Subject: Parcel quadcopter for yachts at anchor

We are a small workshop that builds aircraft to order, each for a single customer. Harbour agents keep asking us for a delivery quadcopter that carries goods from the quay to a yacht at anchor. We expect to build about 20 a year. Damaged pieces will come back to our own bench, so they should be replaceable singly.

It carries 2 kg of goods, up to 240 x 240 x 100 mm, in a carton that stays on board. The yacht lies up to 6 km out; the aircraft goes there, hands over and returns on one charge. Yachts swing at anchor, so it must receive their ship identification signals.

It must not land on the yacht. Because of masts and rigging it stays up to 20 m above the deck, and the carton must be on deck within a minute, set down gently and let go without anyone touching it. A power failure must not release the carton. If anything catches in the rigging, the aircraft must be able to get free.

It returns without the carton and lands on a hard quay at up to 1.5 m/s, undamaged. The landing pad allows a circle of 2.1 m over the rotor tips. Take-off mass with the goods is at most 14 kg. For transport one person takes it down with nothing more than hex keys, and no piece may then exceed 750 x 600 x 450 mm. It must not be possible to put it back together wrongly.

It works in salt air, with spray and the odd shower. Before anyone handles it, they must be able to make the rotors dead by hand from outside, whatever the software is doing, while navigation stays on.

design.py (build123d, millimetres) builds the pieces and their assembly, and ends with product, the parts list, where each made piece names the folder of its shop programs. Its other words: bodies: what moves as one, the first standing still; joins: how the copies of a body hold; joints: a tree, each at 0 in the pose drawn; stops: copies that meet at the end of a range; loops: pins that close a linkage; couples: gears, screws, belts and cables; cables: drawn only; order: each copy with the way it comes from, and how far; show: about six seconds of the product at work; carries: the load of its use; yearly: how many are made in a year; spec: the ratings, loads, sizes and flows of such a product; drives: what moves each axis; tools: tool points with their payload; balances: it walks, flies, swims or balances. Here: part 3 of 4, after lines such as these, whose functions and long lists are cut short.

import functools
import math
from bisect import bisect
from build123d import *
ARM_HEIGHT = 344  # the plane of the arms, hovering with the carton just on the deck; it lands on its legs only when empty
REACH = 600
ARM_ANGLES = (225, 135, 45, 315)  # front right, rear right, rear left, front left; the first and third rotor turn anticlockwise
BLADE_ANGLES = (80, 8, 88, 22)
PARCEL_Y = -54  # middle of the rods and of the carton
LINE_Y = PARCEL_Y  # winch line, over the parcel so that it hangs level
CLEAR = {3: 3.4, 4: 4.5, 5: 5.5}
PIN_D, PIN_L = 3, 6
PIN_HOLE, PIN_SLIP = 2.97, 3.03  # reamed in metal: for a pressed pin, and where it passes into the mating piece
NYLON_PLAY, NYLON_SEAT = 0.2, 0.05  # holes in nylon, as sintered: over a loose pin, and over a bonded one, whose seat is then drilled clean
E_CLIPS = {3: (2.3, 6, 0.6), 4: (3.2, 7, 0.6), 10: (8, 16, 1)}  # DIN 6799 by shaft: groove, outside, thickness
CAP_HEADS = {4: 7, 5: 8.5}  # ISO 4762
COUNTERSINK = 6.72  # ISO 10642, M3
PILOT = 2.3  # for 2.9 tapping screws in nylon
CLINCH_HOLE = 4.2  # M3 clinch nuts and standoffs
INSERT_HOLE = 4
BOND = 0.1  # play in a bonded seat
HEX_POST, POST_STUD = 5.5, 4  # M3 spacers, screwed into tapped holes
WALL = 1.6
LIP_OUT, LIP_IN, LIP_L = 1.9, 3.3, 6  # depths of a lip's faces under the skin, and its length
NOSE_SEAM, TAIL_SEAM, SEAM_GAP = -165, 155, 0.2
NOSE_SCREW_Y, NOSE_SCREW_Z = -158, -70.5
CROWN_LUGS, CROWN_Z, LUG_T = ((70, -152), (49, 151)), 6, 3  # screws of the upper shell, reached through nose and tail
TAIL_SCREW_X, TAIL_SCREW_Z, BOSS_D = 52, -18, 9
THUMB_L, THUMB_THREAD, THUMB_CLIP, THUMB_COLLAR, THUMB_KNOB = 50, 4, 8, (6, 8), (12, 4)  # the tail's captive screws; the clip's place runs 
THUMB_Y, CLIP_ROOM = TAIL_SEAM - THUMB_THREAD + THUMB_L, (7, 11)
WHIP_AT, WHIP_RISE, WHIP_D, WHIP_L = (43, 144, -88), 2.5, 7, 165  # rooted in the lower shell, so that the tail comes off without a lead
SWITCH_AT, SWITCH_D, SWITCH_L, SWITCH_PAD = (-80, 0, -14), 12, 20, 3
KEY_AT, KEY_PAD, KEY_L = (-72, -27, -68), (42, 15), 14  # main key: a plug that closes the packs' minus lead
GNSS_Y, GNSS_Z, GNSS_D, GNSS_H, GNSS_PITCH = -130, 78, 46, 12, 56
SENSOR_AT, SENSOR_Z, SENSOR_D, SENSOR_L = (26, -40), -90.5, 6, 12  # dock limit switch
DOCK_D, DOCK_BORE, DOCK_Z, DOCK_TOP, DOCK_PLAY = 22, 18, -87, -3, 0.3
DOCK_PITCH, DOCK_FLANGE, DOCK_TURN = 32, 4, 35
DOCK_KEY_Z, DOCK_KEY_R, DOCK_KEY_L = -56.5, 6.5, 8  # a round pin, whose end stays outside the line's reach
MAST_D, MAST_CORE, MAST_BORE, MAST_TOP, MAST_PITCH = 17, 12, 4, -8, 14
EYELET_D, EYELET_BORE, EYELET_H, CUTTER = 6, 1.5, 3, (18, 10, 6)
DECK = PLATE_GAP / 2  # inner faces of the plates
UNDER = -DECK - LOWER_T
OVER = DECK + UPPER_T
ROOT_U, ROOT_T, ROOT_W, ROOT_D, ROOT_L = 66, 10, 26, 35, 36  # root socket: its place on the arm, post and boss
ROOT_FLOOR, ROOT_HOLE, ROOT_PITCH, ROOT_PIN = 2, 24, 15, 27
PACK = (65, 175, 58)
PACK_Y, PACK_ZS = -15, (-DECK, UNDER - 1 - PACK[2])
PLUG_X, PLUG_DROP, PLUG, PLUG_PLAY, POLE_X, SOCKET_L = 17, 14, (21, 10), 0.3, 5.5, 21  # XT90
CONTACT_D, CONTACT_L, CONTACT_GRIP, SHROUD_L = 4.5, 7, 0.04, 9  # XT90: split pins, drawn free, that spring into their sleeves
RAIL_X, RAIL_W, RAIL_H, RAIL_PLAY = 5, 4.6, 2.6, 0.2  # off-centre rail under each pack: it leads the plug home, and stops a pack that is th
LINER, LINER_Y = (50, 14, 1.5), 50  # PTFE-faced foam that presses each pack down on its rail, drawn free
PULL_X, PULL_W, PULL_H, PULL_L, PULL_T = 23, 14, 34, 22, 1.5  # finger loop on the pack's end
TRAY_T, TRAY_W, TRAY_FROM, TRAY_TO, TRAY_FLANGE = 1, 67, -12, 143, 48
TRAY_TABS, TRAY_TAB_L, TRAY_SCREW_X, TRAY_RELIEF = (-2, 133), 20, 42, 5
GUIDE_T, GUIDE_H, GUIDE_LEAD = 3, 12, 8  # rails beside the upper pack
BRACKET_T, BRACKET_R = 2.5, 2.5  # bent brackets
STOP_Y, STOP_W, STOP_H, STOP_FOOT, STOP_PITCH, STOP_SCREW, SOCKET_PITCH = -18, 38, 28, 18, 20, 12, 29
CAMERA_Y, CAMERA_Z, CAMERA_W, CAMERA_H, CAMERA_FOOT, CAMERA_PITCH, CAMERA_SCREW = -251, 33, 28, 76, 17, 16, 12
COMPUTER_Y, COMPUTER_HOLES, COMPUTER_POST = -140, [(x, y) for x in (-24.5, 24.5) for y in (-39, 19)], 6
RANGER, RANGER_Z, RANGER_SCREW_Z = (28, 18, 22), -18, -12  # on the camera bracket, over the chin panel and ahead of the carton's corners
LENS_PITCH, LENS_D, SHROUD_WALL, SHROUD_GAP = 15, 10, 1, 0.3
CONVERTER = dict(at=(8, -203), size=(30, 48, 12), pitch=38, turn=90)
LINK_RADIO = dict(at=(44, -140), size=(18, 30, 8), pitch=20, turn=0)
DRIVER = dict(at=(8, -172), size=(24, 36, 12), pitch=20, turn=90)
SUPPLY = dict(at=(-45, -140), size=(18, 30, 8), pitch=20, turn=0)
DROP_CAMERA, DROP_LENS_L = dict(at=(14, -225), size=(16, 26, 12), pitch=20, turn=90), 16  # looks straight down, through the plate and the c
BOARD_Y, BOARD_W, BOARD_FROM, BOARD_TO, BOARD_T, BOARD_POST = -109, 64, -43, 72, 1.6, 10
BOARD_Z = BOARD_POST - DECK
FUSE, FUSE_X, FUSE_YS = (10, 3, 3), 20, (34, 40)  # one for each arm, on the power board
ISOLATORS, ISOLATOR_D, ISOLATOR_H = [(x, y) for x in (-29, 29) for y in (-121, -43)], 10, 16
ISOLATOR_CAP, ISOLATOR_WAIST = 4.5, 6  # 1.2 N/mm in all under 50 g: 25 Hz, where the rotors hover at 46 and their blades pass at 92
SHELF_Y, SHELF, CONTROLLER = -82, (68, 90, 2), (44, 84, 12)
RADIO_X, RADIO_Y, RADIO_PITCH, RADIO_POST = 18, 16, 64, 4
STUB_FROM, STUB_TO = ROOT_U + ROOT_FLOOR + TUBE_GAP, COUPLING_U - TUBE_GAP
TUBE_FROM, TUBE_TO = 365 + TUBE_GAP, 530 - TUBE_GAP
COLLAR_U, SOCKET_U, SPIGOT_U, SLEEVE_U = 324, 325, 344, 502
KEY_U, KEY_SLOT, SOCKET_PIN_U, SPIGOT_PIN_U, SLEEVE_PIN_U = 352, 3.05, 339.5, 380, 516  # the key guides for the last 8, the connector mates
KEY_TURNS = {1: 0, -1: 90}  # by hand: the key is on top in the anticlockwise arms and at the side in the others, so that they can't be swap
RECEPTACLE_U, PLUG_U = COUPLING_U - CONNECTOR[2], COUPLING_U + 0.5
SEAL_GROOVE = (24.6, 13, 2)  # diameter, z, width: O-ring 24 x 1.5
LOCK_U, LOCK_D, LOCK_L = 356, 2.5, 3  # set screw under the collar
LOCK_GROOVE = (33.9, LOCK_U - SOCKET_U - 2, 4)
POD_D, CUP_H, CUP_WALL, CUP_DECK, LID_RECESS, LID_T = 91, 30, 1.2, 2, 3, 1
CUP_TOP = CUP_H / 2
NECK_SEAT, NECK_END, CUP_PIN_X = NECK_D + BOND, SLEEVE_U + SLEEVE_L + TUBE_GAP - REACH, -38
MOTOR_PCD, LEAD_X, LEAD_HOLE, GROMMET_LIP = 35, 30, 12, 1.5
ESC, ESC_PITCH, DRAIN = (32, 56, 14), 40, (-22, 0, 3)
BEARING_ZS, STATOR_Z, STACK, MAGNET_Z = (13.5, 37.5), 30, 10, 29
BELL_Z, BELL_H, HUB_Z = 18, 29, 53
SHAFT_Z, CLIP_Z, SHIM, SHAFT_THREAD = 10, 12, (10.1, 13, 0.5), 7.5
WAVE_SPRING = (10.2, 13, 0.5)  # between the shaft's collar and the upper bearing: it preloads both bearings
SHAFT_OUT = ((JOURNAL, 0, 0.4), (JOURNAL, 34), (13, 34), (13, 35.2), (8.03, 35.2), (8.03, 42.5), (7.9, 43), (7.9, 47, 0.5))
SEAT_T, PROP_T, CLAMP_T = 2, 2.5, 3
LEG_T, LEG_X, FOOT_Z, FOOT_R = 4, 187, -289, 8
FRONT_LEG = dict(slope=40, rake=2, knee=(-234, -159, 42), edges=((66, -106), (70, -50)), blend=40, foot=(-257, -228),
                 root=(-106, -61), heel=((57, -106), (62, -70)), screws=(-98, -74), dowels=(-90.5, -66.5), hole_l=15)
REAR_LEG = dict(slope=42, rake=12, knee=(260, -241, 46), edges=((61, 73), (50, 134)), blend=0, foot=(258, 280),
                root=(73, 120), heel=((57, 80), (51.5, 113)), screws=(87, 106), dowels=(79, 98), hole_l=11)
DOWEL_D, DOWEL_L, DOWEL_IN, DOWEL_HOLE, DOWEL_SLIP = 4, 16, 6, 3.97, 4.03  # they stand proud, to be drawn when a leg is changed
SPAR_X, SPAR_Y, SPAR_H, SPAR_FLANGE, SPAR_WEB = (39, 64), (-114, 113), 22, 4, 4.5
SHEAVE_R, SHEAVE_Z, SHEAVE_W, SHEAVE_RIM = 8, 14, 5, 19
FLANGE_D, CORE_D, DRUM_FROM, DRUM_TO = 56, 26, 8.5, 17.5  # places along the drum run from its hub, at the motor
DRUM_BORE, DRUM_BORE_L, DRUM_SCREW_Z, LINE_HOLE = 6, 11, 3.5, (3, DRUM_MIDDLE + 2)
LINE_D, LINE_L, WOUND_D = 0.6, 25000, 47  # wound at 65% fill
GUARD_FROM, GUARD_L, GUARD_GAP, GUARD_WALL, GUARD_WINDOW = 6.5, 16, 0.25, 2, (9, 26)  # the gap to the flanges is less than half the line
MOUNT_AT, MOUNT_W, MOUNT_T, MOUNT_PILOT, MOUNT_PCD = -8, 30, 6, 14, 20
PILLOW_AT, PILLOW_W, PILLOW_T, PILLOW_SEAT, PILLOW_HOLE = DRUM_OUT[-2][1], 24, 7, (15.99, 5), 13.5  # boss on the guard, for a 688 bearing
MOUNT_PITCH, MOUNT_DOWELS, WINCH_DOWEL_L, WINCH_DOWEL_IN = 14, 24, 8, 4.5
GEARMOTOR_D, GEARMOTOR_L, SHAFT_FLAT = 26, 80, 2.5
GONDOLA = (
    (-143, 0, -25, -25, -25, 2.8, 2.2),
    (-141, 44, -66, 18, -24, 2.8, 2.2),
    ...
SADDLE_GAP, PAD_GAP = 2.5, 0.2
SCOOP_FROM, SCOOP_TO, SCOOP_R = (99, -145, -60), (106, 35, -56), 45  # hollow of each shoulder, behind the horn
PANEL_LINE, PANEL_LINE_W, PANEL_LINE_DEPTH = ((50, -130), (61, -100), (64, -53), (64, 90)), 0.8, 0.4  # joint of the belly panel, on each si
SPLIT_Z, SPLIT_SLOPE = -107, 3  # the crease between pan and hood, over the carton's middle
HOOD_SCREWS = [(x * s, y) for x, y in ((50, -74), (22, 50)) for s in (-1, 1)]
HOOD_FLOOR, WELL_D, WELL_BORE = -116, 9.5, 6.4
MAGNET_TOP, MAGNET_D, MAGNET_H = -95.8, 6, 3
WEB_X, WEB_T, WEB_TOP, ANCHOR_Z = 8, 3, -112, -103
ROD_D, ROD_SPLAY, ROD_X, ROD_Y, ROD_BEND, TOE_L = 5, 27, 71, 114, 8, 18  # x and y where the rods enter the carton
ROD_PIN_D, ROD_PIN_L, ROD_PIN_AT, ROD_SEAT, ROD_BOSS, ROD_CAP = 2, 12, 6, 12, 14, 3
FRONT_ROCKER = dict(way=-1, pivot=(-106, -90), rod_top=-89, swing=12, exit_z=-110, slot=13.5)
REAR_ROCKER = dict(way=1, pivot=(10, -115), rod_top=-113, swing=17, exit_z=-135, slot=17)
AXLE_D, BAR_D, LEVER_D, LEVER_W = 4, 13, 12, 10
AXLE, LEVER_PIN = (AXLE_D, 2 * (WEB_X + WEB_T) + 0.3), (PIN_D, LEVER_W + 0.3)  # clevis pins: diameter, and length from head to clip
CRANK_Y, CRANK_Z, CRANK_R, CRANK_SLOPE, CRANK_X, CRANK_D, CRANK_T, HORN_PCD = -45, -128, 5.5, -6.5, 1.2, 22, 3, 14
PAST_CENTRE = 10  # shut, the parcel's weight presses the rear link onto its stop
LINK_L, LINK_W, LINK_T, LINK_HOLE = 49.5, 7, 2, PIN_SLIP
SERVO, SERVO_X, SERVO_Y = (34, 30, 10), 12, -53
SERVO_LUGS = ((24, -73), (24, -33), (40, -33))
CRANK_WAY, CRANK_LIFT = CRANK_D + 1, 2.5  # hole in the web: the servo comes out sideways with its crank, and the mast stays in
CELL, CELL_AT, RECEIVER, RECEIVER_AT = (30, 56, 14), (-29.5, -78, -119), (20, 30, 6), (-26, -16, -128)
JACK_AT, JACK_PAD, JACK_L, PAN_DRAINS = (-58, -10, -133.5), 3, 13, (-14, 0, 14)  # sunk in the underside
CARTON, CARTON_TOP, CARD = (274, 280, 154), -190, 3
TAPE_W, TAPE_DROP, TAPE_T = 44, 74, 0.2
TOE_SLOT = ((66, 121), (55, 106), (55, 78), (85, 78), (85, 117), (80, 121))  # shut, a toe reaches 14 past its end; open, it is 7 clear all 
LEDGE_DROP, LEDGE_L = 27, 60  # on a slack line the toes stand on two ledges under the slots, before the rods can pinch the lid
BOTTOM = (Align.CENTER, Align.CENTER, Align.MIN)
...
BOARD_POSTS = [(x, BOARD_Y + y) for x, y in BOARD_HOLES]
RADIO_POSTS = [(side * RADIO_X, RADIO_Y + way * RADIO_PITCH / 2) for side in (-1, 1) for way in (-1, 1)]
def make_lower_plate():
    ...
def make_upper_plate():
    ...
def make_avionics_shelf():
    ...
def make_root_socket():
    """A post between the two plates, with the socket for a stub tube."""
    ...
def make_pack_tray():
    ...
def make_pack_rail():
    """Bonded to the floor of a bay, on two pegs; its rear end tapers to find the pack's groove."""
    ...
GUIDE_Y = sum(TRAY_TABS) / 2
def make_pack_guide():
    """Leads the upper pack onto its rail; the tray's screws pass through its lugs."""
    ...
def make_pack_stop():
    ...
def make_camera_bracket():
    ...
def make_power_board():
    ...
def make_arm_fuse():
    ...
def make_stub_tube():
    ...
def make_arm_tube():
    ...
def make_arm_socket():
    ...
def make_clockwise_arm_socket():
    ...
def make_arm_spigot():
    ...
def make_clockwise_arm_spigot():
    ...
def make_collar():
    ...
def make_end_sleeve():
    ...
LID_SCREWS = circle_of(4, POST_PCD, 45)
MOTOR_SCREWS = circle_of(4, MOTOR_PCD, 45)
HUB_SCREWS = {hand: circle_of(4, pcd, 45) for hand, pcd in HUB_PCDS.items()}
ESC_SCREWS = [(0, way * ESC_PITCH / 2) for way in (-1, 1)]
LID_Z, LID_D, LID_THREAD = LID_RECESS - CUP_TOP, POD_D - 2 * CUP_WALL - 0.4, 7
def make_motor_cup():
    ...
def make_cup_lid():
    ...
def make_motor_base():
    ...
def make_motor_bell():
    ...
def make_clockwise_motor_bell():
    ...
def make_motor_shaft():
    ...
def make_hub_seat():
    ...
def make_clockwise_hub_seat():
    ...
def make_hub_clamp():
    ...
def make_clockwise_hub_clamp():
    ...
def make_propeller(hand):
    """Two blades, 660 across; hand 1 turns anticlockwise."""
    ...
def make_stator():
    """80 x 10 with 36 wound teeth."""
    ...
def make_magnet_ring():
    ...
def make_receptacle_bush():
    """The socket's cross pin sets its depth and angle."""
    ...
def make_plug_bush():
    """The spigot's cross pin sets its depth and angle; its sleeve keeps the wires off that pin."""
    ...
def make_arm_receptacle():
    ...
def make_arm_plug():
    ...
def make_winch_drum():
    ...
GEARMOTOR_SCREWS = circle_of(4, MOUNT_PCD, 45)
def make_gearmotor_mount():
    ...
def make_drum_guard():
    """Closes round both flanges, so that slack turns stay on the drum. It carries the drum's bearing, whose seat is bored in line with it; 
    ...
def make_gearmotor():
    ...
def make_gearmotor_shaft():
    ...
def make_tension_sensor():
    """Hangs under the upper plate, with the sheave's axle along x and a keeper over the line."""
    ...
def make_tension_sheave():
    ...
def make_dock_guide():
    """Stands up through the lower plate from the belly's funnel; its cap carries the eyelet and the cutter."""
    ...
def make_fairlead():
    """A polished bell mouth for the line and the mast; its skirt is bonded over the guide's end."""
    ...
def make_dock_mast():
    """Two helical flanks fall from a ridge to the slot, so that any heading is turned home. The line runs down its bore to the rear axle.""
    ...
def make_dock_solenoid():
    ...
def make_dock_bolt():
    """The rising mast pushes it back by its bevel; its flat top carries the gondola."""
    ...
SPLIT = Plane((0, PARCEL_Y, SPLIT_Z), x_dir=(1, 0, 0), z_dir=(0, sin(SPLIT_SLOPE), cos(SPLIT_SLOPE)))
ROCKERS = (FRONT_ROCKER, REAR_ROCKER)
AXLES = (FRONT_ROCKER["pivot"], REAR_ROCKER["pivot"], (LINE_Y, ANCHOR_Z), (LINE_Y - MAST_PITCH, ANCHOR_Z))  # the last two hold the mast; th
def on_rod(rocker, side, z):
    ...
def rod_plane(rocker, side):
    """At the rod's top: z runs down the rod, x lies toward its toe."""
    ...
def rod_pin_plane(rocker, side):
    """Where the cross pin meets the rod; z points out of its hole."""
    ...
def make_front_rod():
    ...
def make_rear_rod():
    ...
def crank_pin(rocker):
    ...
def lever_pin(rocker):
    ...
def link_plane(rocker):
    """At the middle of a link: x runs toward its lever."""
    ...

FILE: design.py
def make_rocker(rocker):
    """Carries a pair of rods; its lever takes the link from the crank."""
    pivot, pin = rocker["pivot"], lever_pin(rocker)
    rods = [rod_plane(rocker, side) for side in (-1, 1)]
    bar = rods[0].from_local_coords((0, 0, ROD_PIN_AT))
    with BuildPart() as part:
        with BuildSketch(Plane.YZ):
            SlotCenterPoint((Vector(pivot) + Vector(bar.Y, bar.Z)) / 2, pivot, LEVER_D)
        extrude(amount=WEB_X - 0.3, both=True)
        with BuildSketch(Plane.YZ):
            SlotCenterPoint((Vector(pivot) + Vector(pin)) / 2, pivot, LINK_W + 1)
            SlotCenterPoint((5 * Vector(pivot) + 3 * Vector(pin)) / 8, pivot, LEVER_D)
        extrude(amount=LEVER_W / 2, both=True)
        add(peg(BAR_D, bar, (1, 0, 0), -2 * bar.X))
        for rod in rods:
            add(rod * make_turned(((ROD_BOSS, -ROD_CAP, 1.5), (ROD_BOSS, ROD_SEAT, 2))))
        add([peg(ROD_D + NYLON_SEAT, rod.origin, rod.z_dir, 2 * ROD_SEAT) for rod in rods], mode=Mode.SUBTRACT)
        with BuildSketch(*(rod_pin_plane(rocker, side).offset(-ROD_BOSS / 2 - 0.5) for side in (-1, 1))):
            Circle((ROD_PIN_D + NYLON_SEAT) / 2)
        extrude(amount=ROD_BOSS + 2, mode=Mode.SUBTRACT)
        add(peg(LINK_W + 10, (-LINK_T / 2 - 0.3, *pin), (1, 0, 0), LINK_T + 0.6), mode=Mode.SUBTRACT)
        add([peg(diameter + NYLON_PLAY, (-WEB_X, *place), (1, 0, 0), 2 * WEB_X) for diameter, place in ((AXLE_D, pivot), (PIN_D, pin))], mode=Mode.SUBTRACT)
    return part.part


def make_front_rocker():
    return make_rocker(FRONT_ROCKER)


def make_rear_rocker():
    return make_rocker(REAR_ROCKER)


def clevis_outline(diameter, grip):
    return (diameter + 2, -1.2, 0.2), (diameter + 2, 0), (diameter, 0), (diameter, grip + 2, 0.3)


def clevis_groove(diameter, grip):
    root, _, thickness = E_CLIPS[diameter]
    return root, grip, thickness + 0.05


def make_clevis_pin(diameter, grip):
    root, z, width = clevis_groove(diameter, grip)
    with BuildPart() as part:
        revolve(half_section(clevis_outline(diameter, grip)), Axis.Z)
        revolve(ring_section(root, diameter + 1, z, width), Axis.Z, mode=Mode.SUBTRACT)
    return part.part


def make_gondola_axle():
    return make_clevis_pin(*AXLE)


def make_lever_pin():
    return make_clevis_pin(*LEVER_PIN)


CRANK_PINS, HORN_SCREWS = circle_of(2, 2 * CRANK_R), circle_of(2, HORN_PCD, 90)


def make_latch_crank():
    with BuildPart() as part:
        Cylinder(CRANK_D / 2, CRANK_T, align=BOTTOM)
        with Locations(*CRANK_PINS):
            Hole(PIN_HOLE / 2)
        with Locations(*((x, y, CRANK_T) for x, y in HORN_SCREWS)):
            CounterSinkHole(CLEAR[3] / 2, COUNTERSINK / 2, counter_sink_angle=90)
    return part.part


def make_latch_link():
    with BuildPart() as part:
        with BuildSketch():
            SlotCenterToCenter(LINK_L, LINK_W)
            with GridLocations(LINK_L, 0, 2, 1):
                Circle(LINK_HOLE / 2, mode=Mode.SUBTRACT)
        extrude(amount=LINK_T)
    return part.part


def rod_slots():
    """Room for the rods to swing where they leave the pan."""
    slots = []
    for rocker in ROCKERS:
        pivot = Axis((0, *rocker["pivot"]), (-rocker["way"], 0, 0))
        for side in (-1, 1):
            place, down = on_rod(rocker, side, rocker["exit_z"]), rod_plane(rocker, side).z_dir
            swing = pivot.direction.cross(place - pivot.position)
            with BuildPart() as slot:
                with BuildSketch(Plane(place, x_dir=swing - down * swing.dot(down), z_dir=down)):
                    SlotOverall(rocker["slot"], ROD_D + 1.4)
                extrude(amount=9, both=True)
            slots.append(slot.part.rotate(pivot, rocker["swing"] / 2))
    return slots


@functools.cache
def gondola_skin():
    """The gondola's wall, with the saddle that nests under the fuselage and a hollow in each shoulder."""
    def scoops(depth):
        run = Vector(SCOOP_TO) - Vector(SCOOP_FROM)
        left = peg(2 * (SCOOP_R + depth), SCOOP_FROM, run, run.length)
        return [left, left.mirror(Plane.YZ)]

    with BuildPart() as skin:
        add(gondola(0))
        add([fuselage(-SADDLE_GAP), *scoops(0)], mode=Mode.SUBTRACT)
        add(gondola(WALL) - fuselage(-SADDLE_GAP - WALL) - scoops(WALL), mode=Mode.SUBTRACT)
    return skin.part

def make_gondola_pan():
    front, rear = FRONT_ROCKER["pivot"], REAR_ROCKER["pivot"]
    with BuildPart() as part:
        add(gondola_skin())
        split(bisect_by=SPLIT, keep=Keep.BOTTOM)
        with BuildPart(mode=Mode.PRIVATE) as joints:
            with BuildSketch(Plane.XY.offset(SPLIT_Z)):
                with BuildLine():
                    FilletPolyline(*PANEL_LINE, radius=100)
                    offset(amount=PANEL_LINE_W / 2)
                make_face()
                mirror(about=Plane.YZ)
            extrude(amount=50, both=True)
        add(joints.part - gondola(PANEL_LINE_DEPTH), mode=Mode.SUBTRACT)
        with BuildPart(mode=Mode.PRIVATE) as fittings:
            # two webs carry the parcel from the rockers' axles to the line's anchor pin
            with BuildSketch(Plane.YZ.offset(WEB_X), Plane.YZ.offset(-WEB_X - WEB_T)):
                Polygon((front[0] + 3, -150), (rear[0] + 4.5, -150), (rear[0] + 4.5, rear[1]), (rear[0], WEB_TOP), (CRANK_Y + 21, WEB_TOP), (CRANK_Y + 9, ANCHOR_Z),
                        (front[0] + 24, ANCHOR_Z), (front[0] + 3, front[1] + 3), (front[0] - 4.5, front[1]), align=None)
                with Locations(*AXLES):
                    Circle(4.6)
            extrude(amount=WEB_T)
            # a cheek keeps the links on the crank's pins; the stop lies under the rear link
            add(zone((-WEB_X, -LINK_T / 2 - 0.6), (CRANK_Y - 8, CRANK_Y + 8), (-150, CRANK_Z + 8)))
            with BuildSketch(link_plane(REAR_ROCKER).offset(LINK_T)):
                with Locations((6 - LINK_L / 2, -LINK_W / 2)):
                    Rectangle(6, 20, align=(Align.CENTER, Align.MAX))
            extrude(amount=-WEB_X - LINK_T)
            add(peg(17, Vector(JACK_AT) + (0, 0, JACK_PAD), (0, 0, -1), 20))
            add([peg(BOSS_D - 1.5, (x, y, HOOD_FLOOR), (0, 0, -1), 40) for x, y in HOOD_SCREWS])
            add([peg(BOSS_D - 2, (x, y, CRANK_Z - 1), (0, 0, -1), 40) for x, y in SERVO_LUGS])
            for (x, y, z), (width, length, _) in ((CELL_AT, CELL), (RECEIVER_AT, RECEIVER)):
                with Locations(*((x + way * width / 3, y, z) for way in (-1, 1))):
                    Box(2.5, length - 4, 30, align=TOP)
        add(fittings.part & gondola(WALL / 2))
        add([peg(AXLE_D + NYLON_PLAY, (-20, *place), (1, 0, 0), 40) for place in AXLES], mode=Mode.SUBTRACT)
        with BuildSketch(Plane.YZ.offset(WEB_X)):
            SlotCenterPoint((CRANK_Y, CRANK_Z + CRANK_LIFT / 2), (CRANK_Y, CRANK_Z), CRANK_WAY)
        extrude(amount=WEB_T, mode=Mode.SUBTRACT)
        add([peg(12, JACK_AT, (0, 0, -1), 20), peg(8.3, JACK_AT, (0, 0, 1), JACK_PAD)], mode=Mode.SUBTRACT)
        add([peg(3, (x, GONDOLA[0][2], -150), (0, 0, 1), 12) for x in PAN_DRAINS], mode=Mode.SUBTRACT)
        add([peg(PILOT, (x, y, HOOD_FLOOR), (0, 0, -1), 9) for x, y in HOOD_SCREWS], mode=Mode.SUBTRACT)
        add([peg(PILOT, (x, y, CRANK_Z - 1), (0, 0, -1), 8.2) for x, y in SERVO_LUGS], mode=Mode.SUBTRACT)
        add(rod_slots(), mode=Mode.SUBTRACT)
    return part.part


def make_gondola_hood():
    with BuildPart() as part:
        add(gondola_skin())
        split(bisect_by=SPLIT, keep=Keep.TOP)
        for span in ((-100, -60), (60, 100)):
            add((gondola(WALL / 2) & (SPLIT * zone(span, z=(0, 3)))) + (gondola(LIP_OUT) & (SPLIT * zone(span, z=(-3, 0)))) - gondola(LIP_IN))
        # screw wells, whose rims are the pads that the gondola docks on
        for x, y in HOOD_SCREWS:
            add(peg(WELL_D, (x, y, HOOD_FLOOR), (0, 0, 1), 45) - fuselage(-PAD_GAP))
            add([peg(WELL_BORE, (x, y, HOOD_FLOOR + 2), (0, 0, 1), 45), peg(CLEAR[3], (x, y, HOOD_FLOOR), (0, 0, 1), 3)], mode=Mode.SUBTRACT)
        # docking cone round the mast, and the seat of the limit switch's magnet
        add(dock_cone(PAD_GAP) & fuselage(-SADDLE_GAP - WALL / 2))
        add(dock_cone(PAD_GAP + 2.4), mode=Mode.SUBTRACT)
        add(peg(MAST_D + 2 * DOCK_PLAY, (0, LINE_Y, DOCK_Z), (0, 0, -1), 6), mode=Mode.SUBTRACT)
        add(peg(10, (*SENSOR_AT, MAGNET_TOP), (0, 0, -1), 5))
        add(peg(MAGNET_D + 2 * BOND, (*SENSOR_AT, MAGNET_TOP - MAGNET_H), (0, 0, 1), 8), mode=Mode.SUBTRACT)
        add(rod_slots(), mode=Mode.SUBTRACT)
    return part.part


# ---- Bought units, modelled to their outside
def make_case(size, taps=(), ears=(), depth=5):
    """A boxed unit standing on z = 0, with M3 holes in its underside or ears beside it."""
    with BuildPart() as part:
        with BuildSketch():
            RectangleRounded(*size[:2], 2)
        extrude(amount=size[2])
        if ears:
            with BuildSketch():
                SlotCenterPoint((0, 0), ears[0], 8)
                with Locations(*ears):
                    Circle(CLEAR[3] / 2, mode=Mode.SUBTRACT)
            extrude(amount=2)
        for x, y in taps:
            add(peg(3, (x, y, 0), (0, 0, 1), depth), mode=Mode.SUBTRACT)
    return part.part


def in_line(pitch):
    return [(0, -pitch / 2), (0, pitch / 2)]


def make_unit(unit):
    return make_case(unit["size"], in_line(unit["pitch"]))


RANGER_TAPS = [(way * CAMERA_PITCH / 2, RANGER_SCREW_Z - RANGER_Z - RANGER[2] / 2) for way in (-1, 1)]


def make_range_finder():
    """Lies on its back; its two lenses look along -y."""
    with BuildPart() as part:
        Box(RANGER[0], RANGER[2], RANGER[1], align=BOTTOM)
        add([peg(LENS_D - 1, (x, -RANGER[2] / 2, RANGER[1] / 2), (0, -1, 0), 1) for x, _ in LENSES])
        add([peg(3, (x, y, 0), (0, 0, 1), 5) for x, y in RANGER_TAPS], mode=Mode.SUBTRACT)
    return part.part


def make_isolator():
    with BuildPart() as part:
        add(make_slug(ISOLATOR_D, ISOLATOR_H, 3, 4))
        with Locations((0, 0, ISOLATOR_H / 2)):
            Torus((ISOLATOR_WAIST + ISOLATOR_H) / 2 - ISOLATOR_CAP, ISOLATOR_H / 2 - ISOLATOR_CAP, mode=Mode.SUBTRACT)
    return part.part


def make_pack():
    with BuildPart() as part:
        with BuildSketch(Plane.XZ):
            RectangleRounded(PACK[0], PACK[2], 5, align=(Align.CENTER, Align.MIN))
        extrude(amount=-PACK[1])
        chamfer(part.edges().group_by(Axis.Y)[0], 1)
        with Locations((PLUG_X, -4, PACK[2] - PLUG_DROP)):
            Box(PLUG[0] - 3, 8, PLUG[1] - 3)
        chamfer(part.edges().group_by(Axis.Y)[0], 1)
        with Locations((RAIL_X, PACK[1] / 2, 0)):
            Box(RAIL_W + 2 * RAIL_PLAY, PACK[1], RAIL_H + 2 * RAIL_PLAY, align=BOTTOM, mode=Mode.SUBTRACT)
        with BuildSketch(Plane.YZ.offset(PULL_X)):
            with Locations((PACK[1], PACK[2] / 2)):
                RectangleRounded(2 * PULL_L, PULL_H, 10)
                RectangleRounded(2 * (PULL_L - PULL_T), PULL_H - 2 * PULL_T, 10 - PULL_T, mode=Mode.SUBTRACT)
        extrude(amount=PULL_W / 2, both=True)
    return part.part


SOCKET_NOSE = PACK_Y - STOP_Y + BRACKET_T


def make_pack_socket():
    """Panel-mount XT90: its flange bears on z = 0, its mouth looks down."""
    with BuildPart() as part:
        with BuildSketch(Plane.XY.offset(-SOCKET_NOSE)):
            RectangleRounded(*PLUG, 2)
        extrude(amount=SOCKET_L)
        with BuildSketch():
            SlotCenterToCenter(SOCKET_PITCH, 8)
            with GridLocations(SOCKET_PITCH, 0, 2, 1):
                Circle(1.5, mode=Mode.SUBTRACT)
        extrude(amount=5)
        with Locations((0, 0, -SOCKET_NOSE)):
            Box(*(size - 3 + 2 * PLUG_PLAY for size in PLUG), SHROUD_L, align=BOTTOM, mode=Mode.SUBTRACT)
    return part.part


def make_main_key_socket():
    """The same socket, with the two contact pins that hold the key."""
    with BuildPart() as part:
        add(make_pack_socket())
        with Locations(*((way * POLE_X, 0, SHROUD_L - SOCKET_NOSE) for way in (-1, 1))):
            Cylinder((CONTACT_D + CONTACT_GRIP) / 2, CONTACT_L, align=TOP)
        chamfer([edge for edge in part.edges().filter_by(GeomType.CIRCLE) if abs(edge.arc_center.Z - SHROUD_L + SOCKET_NOSE + CONTACT_L) < BOND], 0.6)
    return part.part


def make_main_key():
    """An XT90 plug with its poles bridged, in a moulded grip; it bears on z = 0."""
    with BuildPart() as part:
        with BuildSketch():
            RectangleRounded(*PLUG, 2)
        extrude(amount=-KEY_L)
        Box(PLUG[0] - 3, PLUG[1] - 3, 8, align=BOTTOM)
        chamfer(part.edges().group_by(Axis.Z)[-1], 1)
        add([peg(CONTACT_D, (way * POLE_X, 0, SHROUD_L), (0, 0, -1), CONTACT_L + 1) for way in (-1, 1)], mode=Mode.SUBTRACT)
        add(peg(5, (0, -PLUG[1], 5 - KEY_L), (0, 1, 0), 2 * PLUG[1]), mode=Mode.SUBTRACT)
    return part.part


def make_computer():
    with BuildPart() as part:
        with BuildSketch():
            RectangleRounded(56, 85, 3)
            with Locations(*COMPUTER_HOLES):
                Circle(CLEAR[3] / 2, mode=Mode.SUBTRACT)
        extrude(amount=1.6)
        with Locations((0, -10, 1.6)):
            Box(40, 44, 4, align=BOTTOM)
            with GridLocations(4.75, 0, 9, 1):
                Box(2, 44, 12, align=BOTTOM)
        with Locations((-18, 33, 1.6), (0, 33, 1.6), (18, 33, 1.6)):
            Box(15, 19, 14, align=BOTTOM)
    return part.part


CAMERA_TAPS = [(way * CAMERA_PITCH / 2, 6) for way in (-1, 1)]


def make_camera():
    with BuildPart() as part:
        add(make_case((CAMERA_W, CAMERA_W, 14), CAMERA_TAPS))
        add(peg(16, (0, 0, 14), (0, 0, 1), 18))
    return part.part


def make_drop_camera():
    with BuildPart() as part:
        add(make_unit(DROP_CAMERA))
        Cylinder(LENS_D / 2, DROP_LENS_L, align=TOP)
    return part.part


def make_satellite_receiver():
    with BuildPart() as part:
        Cylinder(GNSS_D / 2, GNSS_H, align=BOTTOM)
        fillet(part.edges().sort_by(Axis.Z)[-1], 3)
        with BuildSketch():
            SlotCenterToCenter(GNSS_PITCH, 8)
            with GridLocations(GNSS_PITCH, 0, 2, 1):
                Circle(CLEAR[3] / 2, mode=Mode.SUBTRACT)
        extrude(amount=2)
    return part.part


def make_whip():
    with BuildPart() as part:
        Cylinder(WHIP_D / 2, WHIP_L, align=BOTTOM)
        fillet(part.edges().sort_by(Axis.Z)[-1], WHIP_D / 2 - 0.5)
    return part.part


def make_thumb_screw():
    (collar, collar_l), (knob, knob_l), (groove, _, clip) = THUMB_COLLAR, THUMB_KNOB, E_CLIPS[3]
    with BuildPart() as part:
        revolve(half_section(((3, -THUMB_L, 0.3), (3, 0), (collar, 0), (collar, collar_l), (knob, collar_l, 0.5), (knob, collar_l + knob_l, 0.5))), Axis.Z)
        revolve(ring_section(groove, collar, THUMB_CLIP - THUMB_L, clip + 0.05), Axis.Z, mode=Mode.SUBTRACT)
    return part.part


def post_thread(length):
    return min(length - 1.5, 6)


def make_hex_post(length):
    with BuildPart() as part:
        with BuildSketch():
            RegularPolygon(HEX_POST / 2, 6, major_radius=False)
        extrude(amount=length)
        Cylinder(1.5, POST_STUD, align=TOP)
        with Locations((0, 0, length)):
            Hole(1.5, post_thread(length))
    return part.part


def make_ring(bore, outside, height, z=0):
    with BuildPart() as part:
        revolve(ring_section(bore, outside, z, height), Axis.Z)
    return part.part


def make_slug(diameter, height, bore=0, bore_l=0):
    """A plain round unit, with a blind hole in each end if it has a bore."""
    with BuildPart() as part:
        Cylinder(diameter / 2, height, align=BOTTOM)
        if bore:
            add([peg(bore, (0, 0, 0), (0, 0, 1), bore_l), peg(bore, (0, 0, height), (0, 0, -1), bore_l)], mode=Mode.SUBTRACT)
    return part.part


def make_line_cutter():
    with BuildPart() as part:
        Box(*CUTTER, align=BOTTOM)
        Hole(3.5)
    return part.part


def make_push_switch():
    with BuildPart() as part:
        revolve(half_section(((SWITCH_D, -15), (SWITCH_D, 0), (SWITCH_D + 2, 0), (SWITCH_D + 2, 1.5, 0.7))), Axis.Z)
        add(zone((-5, 5), (-0.4, 0.4), (-SWITCH_L, -15)))
    return part.part


def make_jack():
    with BuildPart() as part:
        revolve(half_section(((6.5, -JACK_L), (6.5, -8), (8, -8), (8, 0), (10, 0), (10, 2))), Axis.Z)
        add(peg(5.7, (0, 0, 2), (0, 0, -1), 9), mode=Mode.SUBTRACT)
        add(peg(2, (0, 0, 0), (0, 0, -1), 7))
    return part.part


def make_servo():
    """Thin wing servo that lies on three lugs; its spline points to -x."""
    with BuildPart() as part:
        with Locations((SERVO_X + SERVO[0] / 2, SERVO_Y, CRANK_Z)):
            Box(*SERVO)
        with BuildSketch(Plane.XY.offset(CRANK_Z - 1)):
            for x, y in SERVO_LUGS:
                SlotCenterPoint((x, (y + SERVO_Y) / 2), (x, y), 7)
            with Locations(*SERVO_LUGS):
                Circle(CLEAR[3] / 2, mode=Mode.SUBTRACT)
        extrude(amount=2)
        add(peg(5.95, (SERVO_X, CRANK_Y, CRANK_Z), (1, 0, 0), 8), mode=Mode.SUBTRACT)
    return part.part


HORN_T = 3


def make_servo_horn():
    with BuildPart() as part:
        Cylinder(10, HORN_T, align=TOP)
        Cylinder(2.95, SERVO_X + 8 - CRANK_X - CRANK_T, align=TOP)
        with Locations(*HORN_SCREWS):
            Hole(1.5)
    return part.part


def make_carton():
    with BuildPart() as part:
        Box(*CARTON, align=TOP)
        with Locations((0, 0, -CARD)):
            Box(*(size - 2 * CARD for size in CARTON), align=TOP, mode=Mode.SUBTRACT)
        with BuildSketch():
            Polygon(*TOE_SLOT, align=None)
            mirror(about=Plane.YZ)
            mirror(about=Plane.XZ)
        extrude(amount=-CARD, mode=Mode.SUBTRACT)
        with Locations(*((0, way * (CARTON[1] - LEDGE_L) / 2, -LEDGE_DROP) for way in (-1, 1))):
            Box(CARTON[0], LEDGE_L, CARD, align=TOP)
    return part.part


def make_tape():
    with BuildPart() as part:
        with Locations((0, 0, TAPE_T)):
            Box(TAPE_W, CARTON[1] + 2 * TAPE_T, TAPE_DROP, align=TOP)
        Box(*CARTON, align=TOP, mode=Mode.SUBTRACT)
    return part.part


# ---- Standard parts
def make_screw(diameter, length, head="button"):
    with BuildPart() as part:
        Cylinder(diameter / 2, length, align=TOP)
        top = 0
        if head == "button":
            top = 0.55 * diameter
            with BuildSketch(Plane.XZ):
                with BuildLine():
                    dome = SagittaArc((0.4 * diameter, top), (0.95 * diameter, 0.08 * diameter), 0.06 * diameter)
                    Polyline(dome @ 1, (0.95 * diameter, 0), (0, 0), (0, top), dome @ 0)
                make_face()
            revolve(axis=Axis.Z)
        elif head == "countersunk":
            Cone(diameter / 2, 1.12 * diameter, 0.62 * diameter, align=TOP)
        elif head == "cap":
            top = diameter
            Cylinder(CAP_HEADS[diameter] / 2, top, align=BOTTOM)
            chamfer(part.edges().sort_by(Axis.Z)[-1], diameter / 12)
        elif head == "pan":
            top = 2.4
            Cylinder(2.75, top, align=BOTTOM)
            fillet(part.edges().sort_by(Axis.Z)[-1], 1)
        with BuildSketch(Plane.XY.offset(top)):
            RegularPolygon(diameter / (4 if head == "set" else 3.1), 6, major_radius=False)
        extrude(amount=-0.35 * diameter, mode=Mode.SUBTRACT)
    return part.part


def make_dowel(diameter, length):
    with BuildPart() as part:
        Cylinder(diameter / 2, length, align=BOTTOM)
        chamfer(part.edges().filter_by(GeomType.CIRCLE), diameter / 10)
    return part.part


def make_thin_nut(diameter, flats, height):
    with BuildPart() as part:
        with BuildSketch():
            RegularPolygon(flats / 2, 6, major_radius=False)
            Circle(diameter / 2, mode=Mode.SUBTRACT)
        extrude(amount=height)
    return part.part


def make_bearing_ring(bore, outside, width):
    with BuildPart() as part:
        revolve(half_section(((outside, 0, 0.3), (outside, width, 0.3)), ((bore, 0, 0.3), (bore, width, 0.3))), Axis.Z)
    return part.part


def make_clinch_nut():
    with BuildPart() as part:
        revolve(half_section(((CLINCH_HOLE, -0.9), (CLINCH_HOLE, 0), (6.3, 0), (6.3, 1.5)), ((3, -0.9), (3, 1.5))), Axis.Z)
    return part.part


def make_e_clip(shaft):
    groove, outside, thickness = E_CLIPS[shaft]
    with BuildPart() as part:
        with BuildSketch():
            Circle(outside / 2)
            Circle(groove / 2, mode=Mode.SUBTRACT)
            Rectangle(outside, 0.8 * groove, align=(Align.MIN, Align.CENTER), mode=Mode.SUBTRACT)
        extrude(amount=thickness)
    return part.part


def make_grommet():
    rim, low, high = LEAD_HOLE + 2 * GROMMET_LIP, -GROMMET_LIP, CUP_DECK + GROMMET_LIP
    with BuildPart() as part:
        revolve(half_section(((rim, low, 0.7), (rim, 0), (LEAD_HOLE, 0), (LEAD_HOLE, CUP_DECK), (rim, CUP_DECK), (rim, high, 0.7)), ((8, low), (8, high))), Axis.Z)
    return part.part


def make_o_ring():
    with BuildPart() as part:
        Torus(12.75, 0.75)
    return part.part


# ---- Places
AIR = Pos(0, 0, ARM_HEIGHT)
FLIP = Rot(180, 0, 0)
PODS = [AIR * Rot(0, 0, angle) * Pos(REACH, 0, 0) for angle in ARM_ANGLES]
ROTORS = [pod * Rot(0, 0, blades - angle) for pod, blades, angle in zip(PODS, BLADE_ANGLES, ARM_ANGLES)]
STOPS = [AIR * Pos(PLUG_X, STOP_Y, z) * FLIP for z in (DECK, UNDER)]
SOCKETS = [stop * Pos(0, BRACKET_T, PLUG_DROP + 1) * Rot(-90, 0, 0) for stop in STOPS]
KEY_SOCKET = AIR * KEY_PLANE.offset(BRACKET_T).location
CAMERA = AIR * Pos(0, CAMERA_Y, CAMERA_Z) * Rot(90, 0, 0)
RANGE_FINDER = AIR * Pos(0, CAMERA_Y, RANGER_Z + RANGER[2] / 2) * Rot(90, 0, 0)
DOCK = AIR * Pos(0, LINE_Y, 0) * Rot(0, 0, -90)
SHEAVE = AIR * REEVING.location * Pos(0, -SHEAVE_R, SHEAVE_Z)
CRANK = AIR * Plane((CRANK_X + CRANK_T, CRANK_Y, CRANK_Z), x_dir=(0, cos(CRANK_SLOPE - PAST_CENTRE), sin(CRANK_SLOPE - PAST_CENTRE)), z_dir=(-1, 0, 0)).location
SHELF_Z = OVER + ISOLATOR_H
COMPUTER_Z = UNDER - COMPUTER_POST
RADIO_Z = DECK + RADIO_POST


def at(x, y, z):
    return AIR * Pos(x, y, z)


def over(points, z):
    return [at(x, y, z) for x, y in points]


def under(points, z):
    return [at(x, y, z) * FLIP for x, y in points]


def across(x, y, z):
    """Z runs along +x."""
    return at(x, y, z) * Rot(0, 90, 0)


def on_winch(place):
    return AIR * along_drum(place).location


def on_plate(unit, hung):
    """On the lower plate, or hung under it."""
    return at(*unit["at"], UNDER if hung else -DECK) * Rot(0, 0, unit["turn"]) * Rot(180 * hung, 0, 0)


def on_arms(station):
    return [AIR * along_arm(angle, station).location for angle in ARM_ANGLES]


def arm_pins(station, radius, way, turns=(0, 0)):
    """Radial pins with their outer end at that radius; way 1 from below, -1 from above; turns: about the arm, for each hand."""
    return [arm * Rot(0, 0, turn) * Pos(way * radius, 0, 0) * Rot(0, -90 * way, 0) for arm, turn in zip(on_arms(station), 2 * tuple(turns))]


def in_pods(z, points=((0, 0),), places=PODS):
    return [pod * Pos(x, y, z) for pod in places for x, y in points]


LEG_SIDES = ((FRONT_LEG, 1), (FRONT_LEG, -1), (REAR_LEG, 1), (REAR_LEG, -1))
THUMB_SCREWS = [at(side * TAIL_SCREW_X, THUMB_Y, TAIL_SCREW_Z) * Rot(-90, 0, 90 - 90 * side) for side in (-1, 1)]
ROD_PLACES = [AIR * rod_plane(rocker, side).location for rocker in ROCKERS for side in (-1, 1)]

if __name__ == "__main__":
    m4x8, m4x10, m3x5, m3x6, m3x8, m3x10 = (make_screw(*size) for size in ((4, 8), (4, 10), (3, 5), (3, 6), (3, 8), (3, 10)))
    m5x12, tapping = make_screw(5, 12, "cap"), make_screw(2.9, 9.5, "pan")
    pin, short_pin, clinch_nut, insert = make_dowel(PIN_D, PIN_L), make_dowel(PIN_D, 5), make_clinch_nut(), make_ring(3, INSERT_HOLE, 4, -4)
    radio, xt90 = make_case((30, 54, 13), ears=in_line(RADIO_PITCH)), make_pack_socket()

    def copies(places, piece):
        return [place * piece for place in places]

    assembly = Compound(children=[
        at(0, 0, UNDER) * make_lower_plate(),  # Lower plate-1
        at(0, 0, DECK) * make_upper_plate(),  # Upper plate-1
        *copies(on_arms(ROOT_U), make_root_socket()),  # Root socket
        *copies(over(ROOT_SCREWS, OVER), m4x10),  # Root screw
        *copies(under(ROOT_SCREWS, UNDER - SPAR_FLANGE), make_screw(4, 16, "cap")),  # Lower root screw
        AIR * make_left_longeron(),  # Left longeron-1
        AIR * make_right_longeron(),  # Right longeron-1
        *copies(over(SPAR_SCREWS, -DECK), m5x12),  # Longeron screw
        AIR * make_front_left_leg(),  # Front left leg-1
        AIR * make_front_right_leg(),  # Front right leg-1
        AIR * make_rear_left_leg(),  # Rear left leg-1
        AIR * make_rear_right_leg(),  # Rear right leg-1
        *copies([AIR * mouth.offset(LEG_T).location for leg, side in LEG_SIDES for mouth in on_seat(leg, "screws", side)], m5x12),  # Leg screw
        *copies([AIR * mouth.offset(-DOWEL_IN).location for leg, side in LEG_SIDES for mouth in on_seat(leg, "dowels", side)], make_dowel(DOWEL_D, DOWEL_L)),  # Leg dowel
        # shells
        AIR * make_lower_shell(),  # Lower shell-1
        AIR * make_upper_shell(),  # Upper shell-1
        AIR * make_nose(),  # Nose-1
        AIR * make_visor(),  # Visor-1
        AIR * make_chin_panel(),  # Chin panel-1
        AIR * make_tail(),  # Tail-1
        AIR * make_front_right_fairing(),  # Front right fairing-1
        AIR * make_rear_right_fairing(),  # Rear right fairing-1
        AIR * make_rear_left_fairing(),  # Rear left fairing-1
        AIR * make_front_left_fairing(),  # Front left fairing-1
        *copies(over(SHELL_SCREWS, -DECK), make_screw(2.9, 13, "pan")),  # Shell screw
        *copies([AIR * lug.location for lug in crown_planes()], insert),  # Crown insert
        *copies([AIR * lug.offset(LUG_T).location for lug in crown_planes()], m3x8),  # Crown screw
        at(0, NOSE_SCREW_Y, NOSE_SCREW_Z + 3.2) * FLIP * insert,  # Nose insert-1
        at(0, NOSE_SCREW_Y, NOSE_SCREW_Z) * FLIP * m3x8,  # Nose screw-1
        *copies([at(side * TAIL_SCREW_X, TAIL_SEAM, TAIL_SCREW_Z) * Rot(-90, 0, 0) for side in (-1, 1)], insert),  # Tail insert
        *copies(THUMB_SCREWS, make_thumb_screw()),  # Tail screw
        *copies([screw * Pos(0, 0, THUMB_CLIP - THUMB_L) for screw in THUMB_SCREWS], make_e_clip(3)),  # Tail screw clip
        *copies([AIR * whip_plane(side).location for side in (1, -1)], make_whip()),  # Antenna
        # packs
        at(0, 0, UNDER) * make_pack_tray(),  # Pack tray-1
        *copies(under(TRAY_SCREWS, UNDER - TRAY_T), clinch_nut),  # Tray nut
        *copies([at(side * TRAY_SCREW_X, GUIDE_Y, -DECK) * Rot(0, 0, 90 - 90 * side) for side in (1, -1)], make_pack_guide()),  # Pack guide
        *copies(over(TRAY_SCREWS, GUIDE_T - DECK), m3x10),  # Tray screw
        *copies(STOPS, make_pack_stop()),  # Pack stop
        *copies(under(STOP_SCREWS, DECK - BRACKET_T) + under(STOP_SCREWS, UNDER - BRACKET_T), clinch_nut),  # Stop nut
        *copies(over(STOP_SCREWS, OVER), m3x6),  # Upper stop screw
        *copies(over(STOP_SCREWS, -DECK), m3x8),  # Lower stop screw
        *copies(SOCKETS, xt90),  # Pack socket
        KEY_SOCKET * make_main_key_socket(),  # Main key socket-1
        KEY_SOCKET * Pos(0, 0, -SOCKET_NOSE) * make_main_key(),  # Main key-1
        *copies([socket * Pos(way * SOCKET_PITCH / 2, 0, -BRACKET_T) * FLIP for socket in (*SOCKETS, KEY_SOCKET) for way in (-1, 1)], m3x6),  # Socket screw
        *copies([at(0, PACK_Y, z) for z in PACK_ZS], make_pack()),  # Battery pack
        *copies([at(RAIL_X, 0, z) for z in PACK_ZS], make_pack_rail()),  # Pack rail
        *copies([at(0, LINER_Y, z) * FLIP for z in (DECK, UNDER)], make_pack_liner()),  # Pack liner
        at(0, PAD_Y, PAD_Z) * Rot(-90, 0, 0) * make_pack_pad(),  # Pack pad-1
        # electrics
        at(0, BOARD_Y, BOARD_Z) * make_power_board(),  # Power board-1
        *copies(over([(side * FUSE_X, BOARD_Y + y) for side in (-1, 1) for y in FUSE_YS], BOARD_Z + BOARD_T), make_arm_fuse()),  # Arm fuse
        *copies(over(BOARD_POSTS, -DECK), make_hex_post(BOARD_POST)),  # Board standoff
        *copies(over(BOARD_POSTS, BOARD_Z + BOARD_T), m3x6),  # Board screw
        at(0, COMPUTER_Y, COMPUTER_Z) * Rot(0, 180, 0) * make_computer(),  # Companion computer-1
        *copies(under(COMPUTER_POSTS, UNDER), make_hex_post(COMPUTER_POST)),  # Computer standoff
        *copies(under(COMPUTER_POSTS, COMPUTER_Z - BOARD_T), m3x5),  # Computer screw
        on_plate(CONVERTER, True) * make_unit(CONVERTER),  # DC converter-1
        on_plate(SUPPLY, False) * make_unit(SUPPLY),  # Flight supply-1
        on_plate(LINK_RADIO, True) * make_unit(LINK_RADIO),  # Gondola link radio-1
        on_plate(DRIVER, False) * make_unit(DRIVER),  # Winch driver-1
        on_plate(DROP_CAMERA, False) * make_drop_camera(),  # Drop camera-1
        *copies(over(HUNG_SCREWS, -DECK) + under(STOOD_SCREWS, UNDER), m3x8),  # Unit screw
        RANGE_FINDER * make_range_finder(),  # Range finder-1
        *copies([RANGE_FINDER * Pos(x, y, -BRACKET_T) * FLIP for x, y in RANGER_TAPS], m3x6),  # Ranger screw
        AIR * make_ranger_shroud(),  # Ranger shroud-1
        at(0, CAMERA_Y, -DECK) * make_camera_bracket(),  # Camera bracket-1
        *copies(over(CAMERA_SCREWS, BRACKET_T - DECK), clinch_nut),  # Camera nut
        *copies(under(CAMERA_SCREWS, UNDER), m3x8),  # Camera bracket screw
        CAMERA * make_camera(),  # Camera-1
        *copies([CAMERA * Pos(x, y, -BRACKET_T) * FLIP for x, y in CAMERA_TAPS], m3x6),  # Camera screw
        *copies(over(ISOLATORS, OVER), make_isolator()),  # Isolator

        *copies(under(ISOLATORS, DECK) + over(ISOLATORS, SHELF_Z + SHELF[2]), m3x5),  # Isolator screw
        at(0, SHELF_Y, SHELF_Z) * make_avionics_shelf(),  # Avionics shelf-1
        at(0, SHELF_Y, SHELF_Z + SHELF[2]) * make_case(CONTROLLER),  # Flight controller-1
        at(-RADIO_X, RADIO_Y, RADIO_Z) * radio,  # Telemetry radio-1
        at(RADIO_X, RADIO_Y, RADIO_Z) * radio,  # Ship identification receiver-1
        *copies(over(RADIO_POSTS, DECK), make_ring(3, CLINCH_HOLE, RADIO_POST)),  # Radio standoff
        *copies(over(RADIO_POSTS, RADIO_Z + 2), m3x5),  # Radio screw
        at(0, GNSS_Y, GNSS_Z) * make_satellite_receiver(),  # Satellite receiver-1
        *copies(under([(side * GNSS_PITCH / 2, GNSS_Y) for side in (-1, 1)], GNSS_Z), tapping),  # Receiver screw
        at(*SWITCH_AT) * Rot(0, -90, 0) * make_push_switch(),  # Safety switch-1
        at(*SWITCH_AT) * Pos(SWITCH_PAD, 0, 0) * Rot(0, 90, 0) * make_thin_nut(SWITCH_D, 14, 2),  # Switch nut-1
        # arms
        *copies(on_arms(STUB_FROM), make_stub_tube()),  # Stub tube
        *copies(on_arms(SOCKET_U)[::2], make_arm_socket()),  # Arm socket
        *copies(on_arms(SOCKET_U)[1::2], make_clockwise_arm_socket()),  # Clockwise arm socket
        *copies(on_arms(RECEPTACLE_U), make_receptacle_bush()),  # Receptacle bush
        *copies(on_arms(RECEPTACLE_U), make_arm_receptacle()),  # Arm receptacle
        *copies(on_arms(SPIGOT_U)[::2], make_arm_spigot()),  # Arm spigot
        *copies(on_arms(SPIGOT_U)[1::2], make_clockwise_arm_spigot()),  # Clockwise arm spigot
        *copies(on_arms(PLUG_U), make_plug_bush()),  # Plug bush
        *copies(on_arms(PLUG_U), make_arm_plug()),  # Arm plug
        *copies(on_arms(SPIGOT_U + SEAL_GROOVE[1] + SEAL_GROOVE[2] / 2), make_o_ring()),  # Arm seal
        *copies(on_arms(COLLAR_U), make_collar()),  # Collar
        *copies([arm * Pos(LOCK_GROOVE[0] / 2 + LOCK_L, 0, 0) * Rot(0, 90, 0) for arm in on_arms(LOCK_U)], make_screw(LOCK_D, LOCK_L, "set")),  # Collar lock screw
        *copies(on_arms(TUBE_FROM), make_arm_tube()),  # Arm tube
        *copies(on_arms(SLEEVE_U), make_end_sleeve()),  # End sleeve
        *copies(arm_pins(ROOT_U + ROOT_PIN, 18, -1), make_dowel(PIN_D, 4)),  # Root pin
        *copies(arm_pins(SOCKET_PIN_U, 17.1, -1), pin),  # Socket pin
        *copies(arm_pins(KEY_U, 17.1, -1, KEY_TURNS.values()), pin),  # Key pin
        *copies(arm_pins(SPIGOT_PIN_U, 15.9, 1), pin),  # Spigot pin
        *copies(arm_pins(SLEEVE_PIN_U, 20, 1), short_pin),  # Sleeve pin
        *copies(arm_pins(REACH + CUP_PIN_X, 13.5, -1), pin),  # Cup pin
        # motor pods
        *copies(PODS, make_motor_cup()),  # Motor cup
        *copies(in_pods(CUP_TOP - CUP_DECK, [(LEAD_X, 0)]), make_grommet()),  # Lead grommet
        *copies(in_pods(LID_Z - LID_T), make_cup_lid()),  # Cup lid
        *copies([place * FLIP for place in in_pods(LID_Z - LID_T, LID_SCREWS)], m3x6),  # Lid screw
        *copies(in_pods(LID_Z), make_case(ESC, ESC_SCREWS)),  # Speed controller
        *copies([place * FLIP for place in in_pods(LID_Z - LID_T, ESC_SCREWS)], m3x5),  # Controller screw
        *copies(in_pods(CUP_TOP), make_motor_base()),  # Motor base
        *copies([place * FLIP for place in in_pods(CUP_TOP - CUP_DECK, MOTOR_SCREWS)], m4x8),  # Motor screw
        *copies(in_pods(STATOR_Z), make_stator()),  # Stator
        *copies([place for z in BEARING_ZS for place in in_pods(z)], make_bearing_ring(14.4, 22, 6)),  # Motor bearing outer ring
        *copies([place for z in BEARING_ZS for place in in_pods(z)], make_bearing_ring(10, 13.8, 6)),  # Motor bearing inner ring
        *copies(in_pods(SHAFT_Z), make_motor_shaft()),  # Motor shaft
        *copies(in_pods(BEARING_ZS[0] - SHIM[2]), make_ring(*SHIM)),  # Shaft shim
        *copies(in_pods(SHAFT_Z + SHAFT_OUT[1][1] - WAVE_SPRING[2]), make_ring(*WAVE_SPRING)),  # Bearing spring
        *copies(in_pods(CLIP_Z), make_e_clip(10)),  # Shaft clip
        *copies(in_pods(MAGNET_Z), make_magnet_ring()),  # Magnet ring
        *copies(in_pods(BELL_Z, places=ROTORS[::2]), make_motor_bell()),  # Motor bell
        *copies(in_pods(BELL_Z, places=ROTORS[1::2]), make_clockwise_motor_bell()),  # Clockwise motor bell
        *copies(in_pods(HUB_Z, places=ROTORS[::2]), make_hub_seat()),  # Hub seat
        *copies(in_pods(HUB_Z, places=ROTORS[1::2]), make_clockwise_hub_seat()),  # Clockwise hub seat
        *copies(in_pods(HUB_Z + SEAT_T, places=ROTORS[::2]), make_propeller(1)),  # Anticlockwise propeller
        *copies(in_pods(HUB_Z + SEAT_T, places=ROTORS[1::2]), make_propeller(-1)),  # Clockwise propeller
        *copies(in_pods(HUB_Z + SEAT_T + PROP_T, places=ROTORS[::2]), make_hub_clamp()),  # Hub clamp
        *copies(in_pods(HUB_Z + SEAT_T + PROP_T, places=ROTORS[1::2]), make_clockwise_hub_clamp()),  # Clockwise hub clamp
        *copies([place for rotor, screws in zip(ROTORS, 2 * tuple(HUB_SCREWS.values())) for place in in_pods(HUB_Z + SEAT_T + PROP_T + CLAMP_T, screws, [rotor])], make_screw(3, 14, "countersunk")),  # Hub screw
        *copies(in_pods(HUB_Z + SEAT_T + PROP_T + CLAMP_T), make_screw(3, 10, "countersunk")),  # Shaft screw
        # winch
        on_winch(MOUNT_AT) * make_gearmotor_mount(),  # Gearmotor mount-1
        on_winch(MOUNT_AT) * make_gearmotor(),  # Gearmotor-1
        on_winch(MOUNT_AT) * make_gearmotor_shaft(),  # Gearmotor shaft-1
        *copies([on_winch(MOUNT_AT + MOUNT_T) * Pos(x, y, 0) for x, y in GEARMOTOR_SCREWS], m3x10),  # Gearmotor screw
        on_winch(0) * make_winch_drum(),  # Winch drum-1
        on_winch(DRUM_SCREW_Z) * Pos(SHAFT_FLAT + 4, 0, 0) * Rot(0, 90, 0) * make_screw(3, 4, "set"),  # Drum set screw-1
        on_winch(DRUM_FROM) * make_ring(CORE_D, WOUND_D, DRUM_TO - DRUM_FROM),  # Wound line-1
        on_winch(GUARD_FROM) * make_drum_guard(),  # Drum guard-1
        on_winch(PILLOW_AT) * make_bearing_ring(11.2, 16, PILLOW_SEAT[1]),  # Drum bearing outer ring-1
        on_winch(PILLOW_AT) * make_bearing_ring(8, 10.6, PILLOW_SEAT[1]),  # Drum bearing inner ring-1
        *copies(under(WINCH_SCREWS, UNDER), m3x10),  # Winch screw
        *copies(under(WINCH_DOWELS, WINCH_DOWEL_IN - DECK), make_dowel(PIN_D, WINCH_DOWEL_L)),  # Winch dowel
        SHEAVE * make_tension_sensor(),  # Tension sensor-1
        SHEAVE * Rot(0, 90, 0) * make_tension_sheave(),  # Tension sheave-1
        *copies(over(TENSION_SCREWS, OVER), m3x6),  # Tension sensor screw
        DOCK * make_dock_guide(),  # Dock guide-1
        *copies(under(DOCK_SCREWS, UNDER - DOCK_FLANGE), m3x8),  # Dock screw
        DOCK * Pos(DOCK_KEY_R, 0, DOCK_KEY_Z) * Rot(0, 90, 0) * make_dowel(PIN_D, DOCK_KEY_L),  # Dock key-1
        DOCK * Pos(0, 0, DOCK_Z) * make_fairlead(),  # Fairlead-1
        DOCK * make_dock_solenoid(),  # Dock solenoid-1
        DOCK * make_dock_bolt(),  # Dock bolt-1
        *copies(over(SOLENOID_SCREWS, -DECK), m3x8),  # Solenoid screw
        at(0, LINE_Y, DOCK_TOP - EYELET_H) * make_ring(EYELET_BORE, EYELET_D, EYELET_H),  # Line eyelet-1
        at(0, LINE_Y, DOCK_TOP) * make_line_cutter(),  # Line cutter-1
        at(*SENSOR_AT, SENSOR_Z) * make_slug(SENSOR_D, SENSOR_L),  # Dock limit switch-1
        # gondola
        AIR * make_gondola_pan(),  # Gondola pan-1
        AIR * make_gondola_hood(),  # Gondola hood-1
        *copies(over(HOOD_SCREWS, HOOD_FLOOR + 2), tapping),  # Hood screw
        DOCK * make_dock_mast(),  # Dock mast-1
        at(*SENSOR_AT, MAGNET_TOP - MAGNET_H) * make_slug(MAGNET_D, MAGNET_H),  # Dock magnet-1
        AIR * make_front_rocker(),  # Front rocker-1
        AIR * make_rear_rocker(),  # Rear rocker-1
        *copies([across(-AXLE[1] / 2, *place) for place in AXLES], make_gondola_axle()),  # Gondola axle
        *copies([across(AXLE[1] / 2, *place) for place in AXLES], make_e_clip(AXLE_D)),  # Axle clip
        *copies([across(-LEVER_PIN[1] / 2, *lever_pin(rocker)) for rocker in ROCKERS], make_lever_pin()),  # Lever pin
        *copies([across(LEVER_PIN[1] / 2, *lever_pin(rocker)) for rocker in ROCKERS], make_e_clip(PIN_D)),  # Lever clip
        *copies(ROD_PLACES[:2], make_front_rod()),  # Front rod
        *copies(ROD_PLACES[2:], make_rear_rod()),  # Rear rod
        *copies([rod * Pos(0, -ROD_PIN_L / 2, ROD_PIN_AT) * Rot(-90, 0, 0) for rod in ROD_PLACES], make_dowel(ROD_PIN_D, ROD_PIN_L)),  # Rod pin
        *copies([AIR * link_plane(rocker).location for rocker in ROCKERS], make_latch_link()),  # Latch link
        CRANK * make_latch_crank(),  # Latch crank-1
        *copies([across(-LINK_T / 2 - 0.2, *crank_pin(rocker)) for rocker in ROCKERS], short_pin),  # Crank pin
        *copies([CRANK * Pos(x, y, CRANK_T) for x, y in HORN_SCREWS], make_screw(3, 6, "countersunk")),  # Crank screw
        CRANK * make_servo_horn(),  # Servo horn-1
        AIR * make_servo(),  # Latch servo-1
        *copies(over(SERVO_LUGS, CRANK_Z + 1), tapping),  # Servo screw
        at(*CELL_AT) * make_case(CELL),  # Gondola battery-1
        at(*RECEIVER_AT) * make_case(RECEIVER),  # Gondola receiver-1
        at(*JACK_AT) * FLIP * make_jack(),  # Charging socket-1
        at(*JACK_AT) * Pos(0, 0, JACK_PAD) * make_thin_nut(8, 13, 4),  # Charging socket nut-1
        at(0, PARCEL_Y, CARTON_TOP) * make_carton(),  # Carton-1
        at(0, PARCEL_Y, CARTON_TOP) * make_tape(),  # Carton tape-1
    ])


# ---- The product
def named(piece, *numbers):
    return [f"{piece}-{n}" for n in numbers]


def first(piece, count):
    return named(piece, *range(1, count + 1))


def share(piece, arm, each):
    """The copies that belong to one arm."""
    return named(piece, *range((arm - 1) * each + 1, arm * each + 1))


def made(material, finish, *pieces):
    return {piece: {"folder": piece.lower().replace(" ", "_"), "material": material, "finish": finish} for piece in pieces}


def standard(size, *pieces):
    return {piece: {"bought": size, "finish": "stainless steel"} for piece in pieces}


def unit(name, finish, grams, *threads, **more):
    return {"bought": name, "finish": finish, "grams": grams, **({"threads": list(threads)} if threads else {}), **more}


def thread(start, end, d=3, pitch=0.5, male=False):
    return {"male": male, "d": d, "pitch": pitch, "from": list(start), "to": list(end)}


def taps(points, depth=5, z=0):
    return [thread((x, y, z), (x, y, z + depth)) for x, y in points]


def point(x, y, z):
    return [round(x, 2), round(y, 2), round(z + ARM_HEIGHT, 2)]


def unit_taps(case):
    return taps(in_line(case["pitch"]))


def hex_post(length, grams):
    return unit(f"hexagon spacer M3 x {length}, male and female, {HEX_POST} across flats", "stainless steel", grams,
                thread((0, 0, 0), (0, 0, -POST_STUD), male=True), *taps([(0, 0)], -post_thread(length), length))


ALUMINIUM, SHEET, WHITE, BLACK = "aluminium 6061-T6", "aluminium 5052-H32", "#e6e2e2 paint", "#1f1e1f anodised"
LINE_COLOUR = "#e8d44a plastic"
MOTOR = "frameless brushless outrunner motor 8110, 100 rpm/V, 60 V 900 W"
GEARMOTOR = "brushless motor 48 V 40 W, 26 mm, with planetary gearbox 27:1, encoder and power-off brake"
TENSION_NAME = "line tension sensor 100 N, 5 V, with ball-bearing sheave"
BOLT_NAME = "solenoid bolt 48 V 10 W, sprung out, 4 stroke, 6 N pull, 300 N side load, with position switch"
XT90 = unit("XT90 anti-spark panel socket 90 A, with floating contacts", "yellow plastic", 12, *taps([(way * SOCKET_PITCH / 2, 0) for way in (-1, 1)]))
SERVO_NAME = "wing servo 10 mm 7.4 V 1.2 N m with position feedback and 25T disc horn"
FAIRINGS = ("Front right fairing", "Rear right fairing", "Rear left fairing", "Front left fairing")
PIECES = {
    **made("PA12", WHITE, "Lower shell", "Upper shell", "Nose", "Tail", *FAIRINGS, "Gondola pan", "Gondola hood"),
    **made("PA12", "dark grey plastic", "Front rocker", "Rear rocker", "Pack guide", "Pack rail", "Receptacle bush", "Plug bush", "Dock guide", "Dock mast"),
    **made("PA12", "black plastic", "Ranger shroud"),
    **made("resin", "#30455f plastic", "Visor"),  # thermoformed polycarbonate in larger numbers
    **made("resin", "#5b534e plastic", "Chin panel"),
    **made(ALUMINIUM, WHITE, "Arm tube"),
    **made(ALUMINIUM, BLACK, "Upper plate", "Collar", "End sleeve", "Motor cup", "Cup lid"),
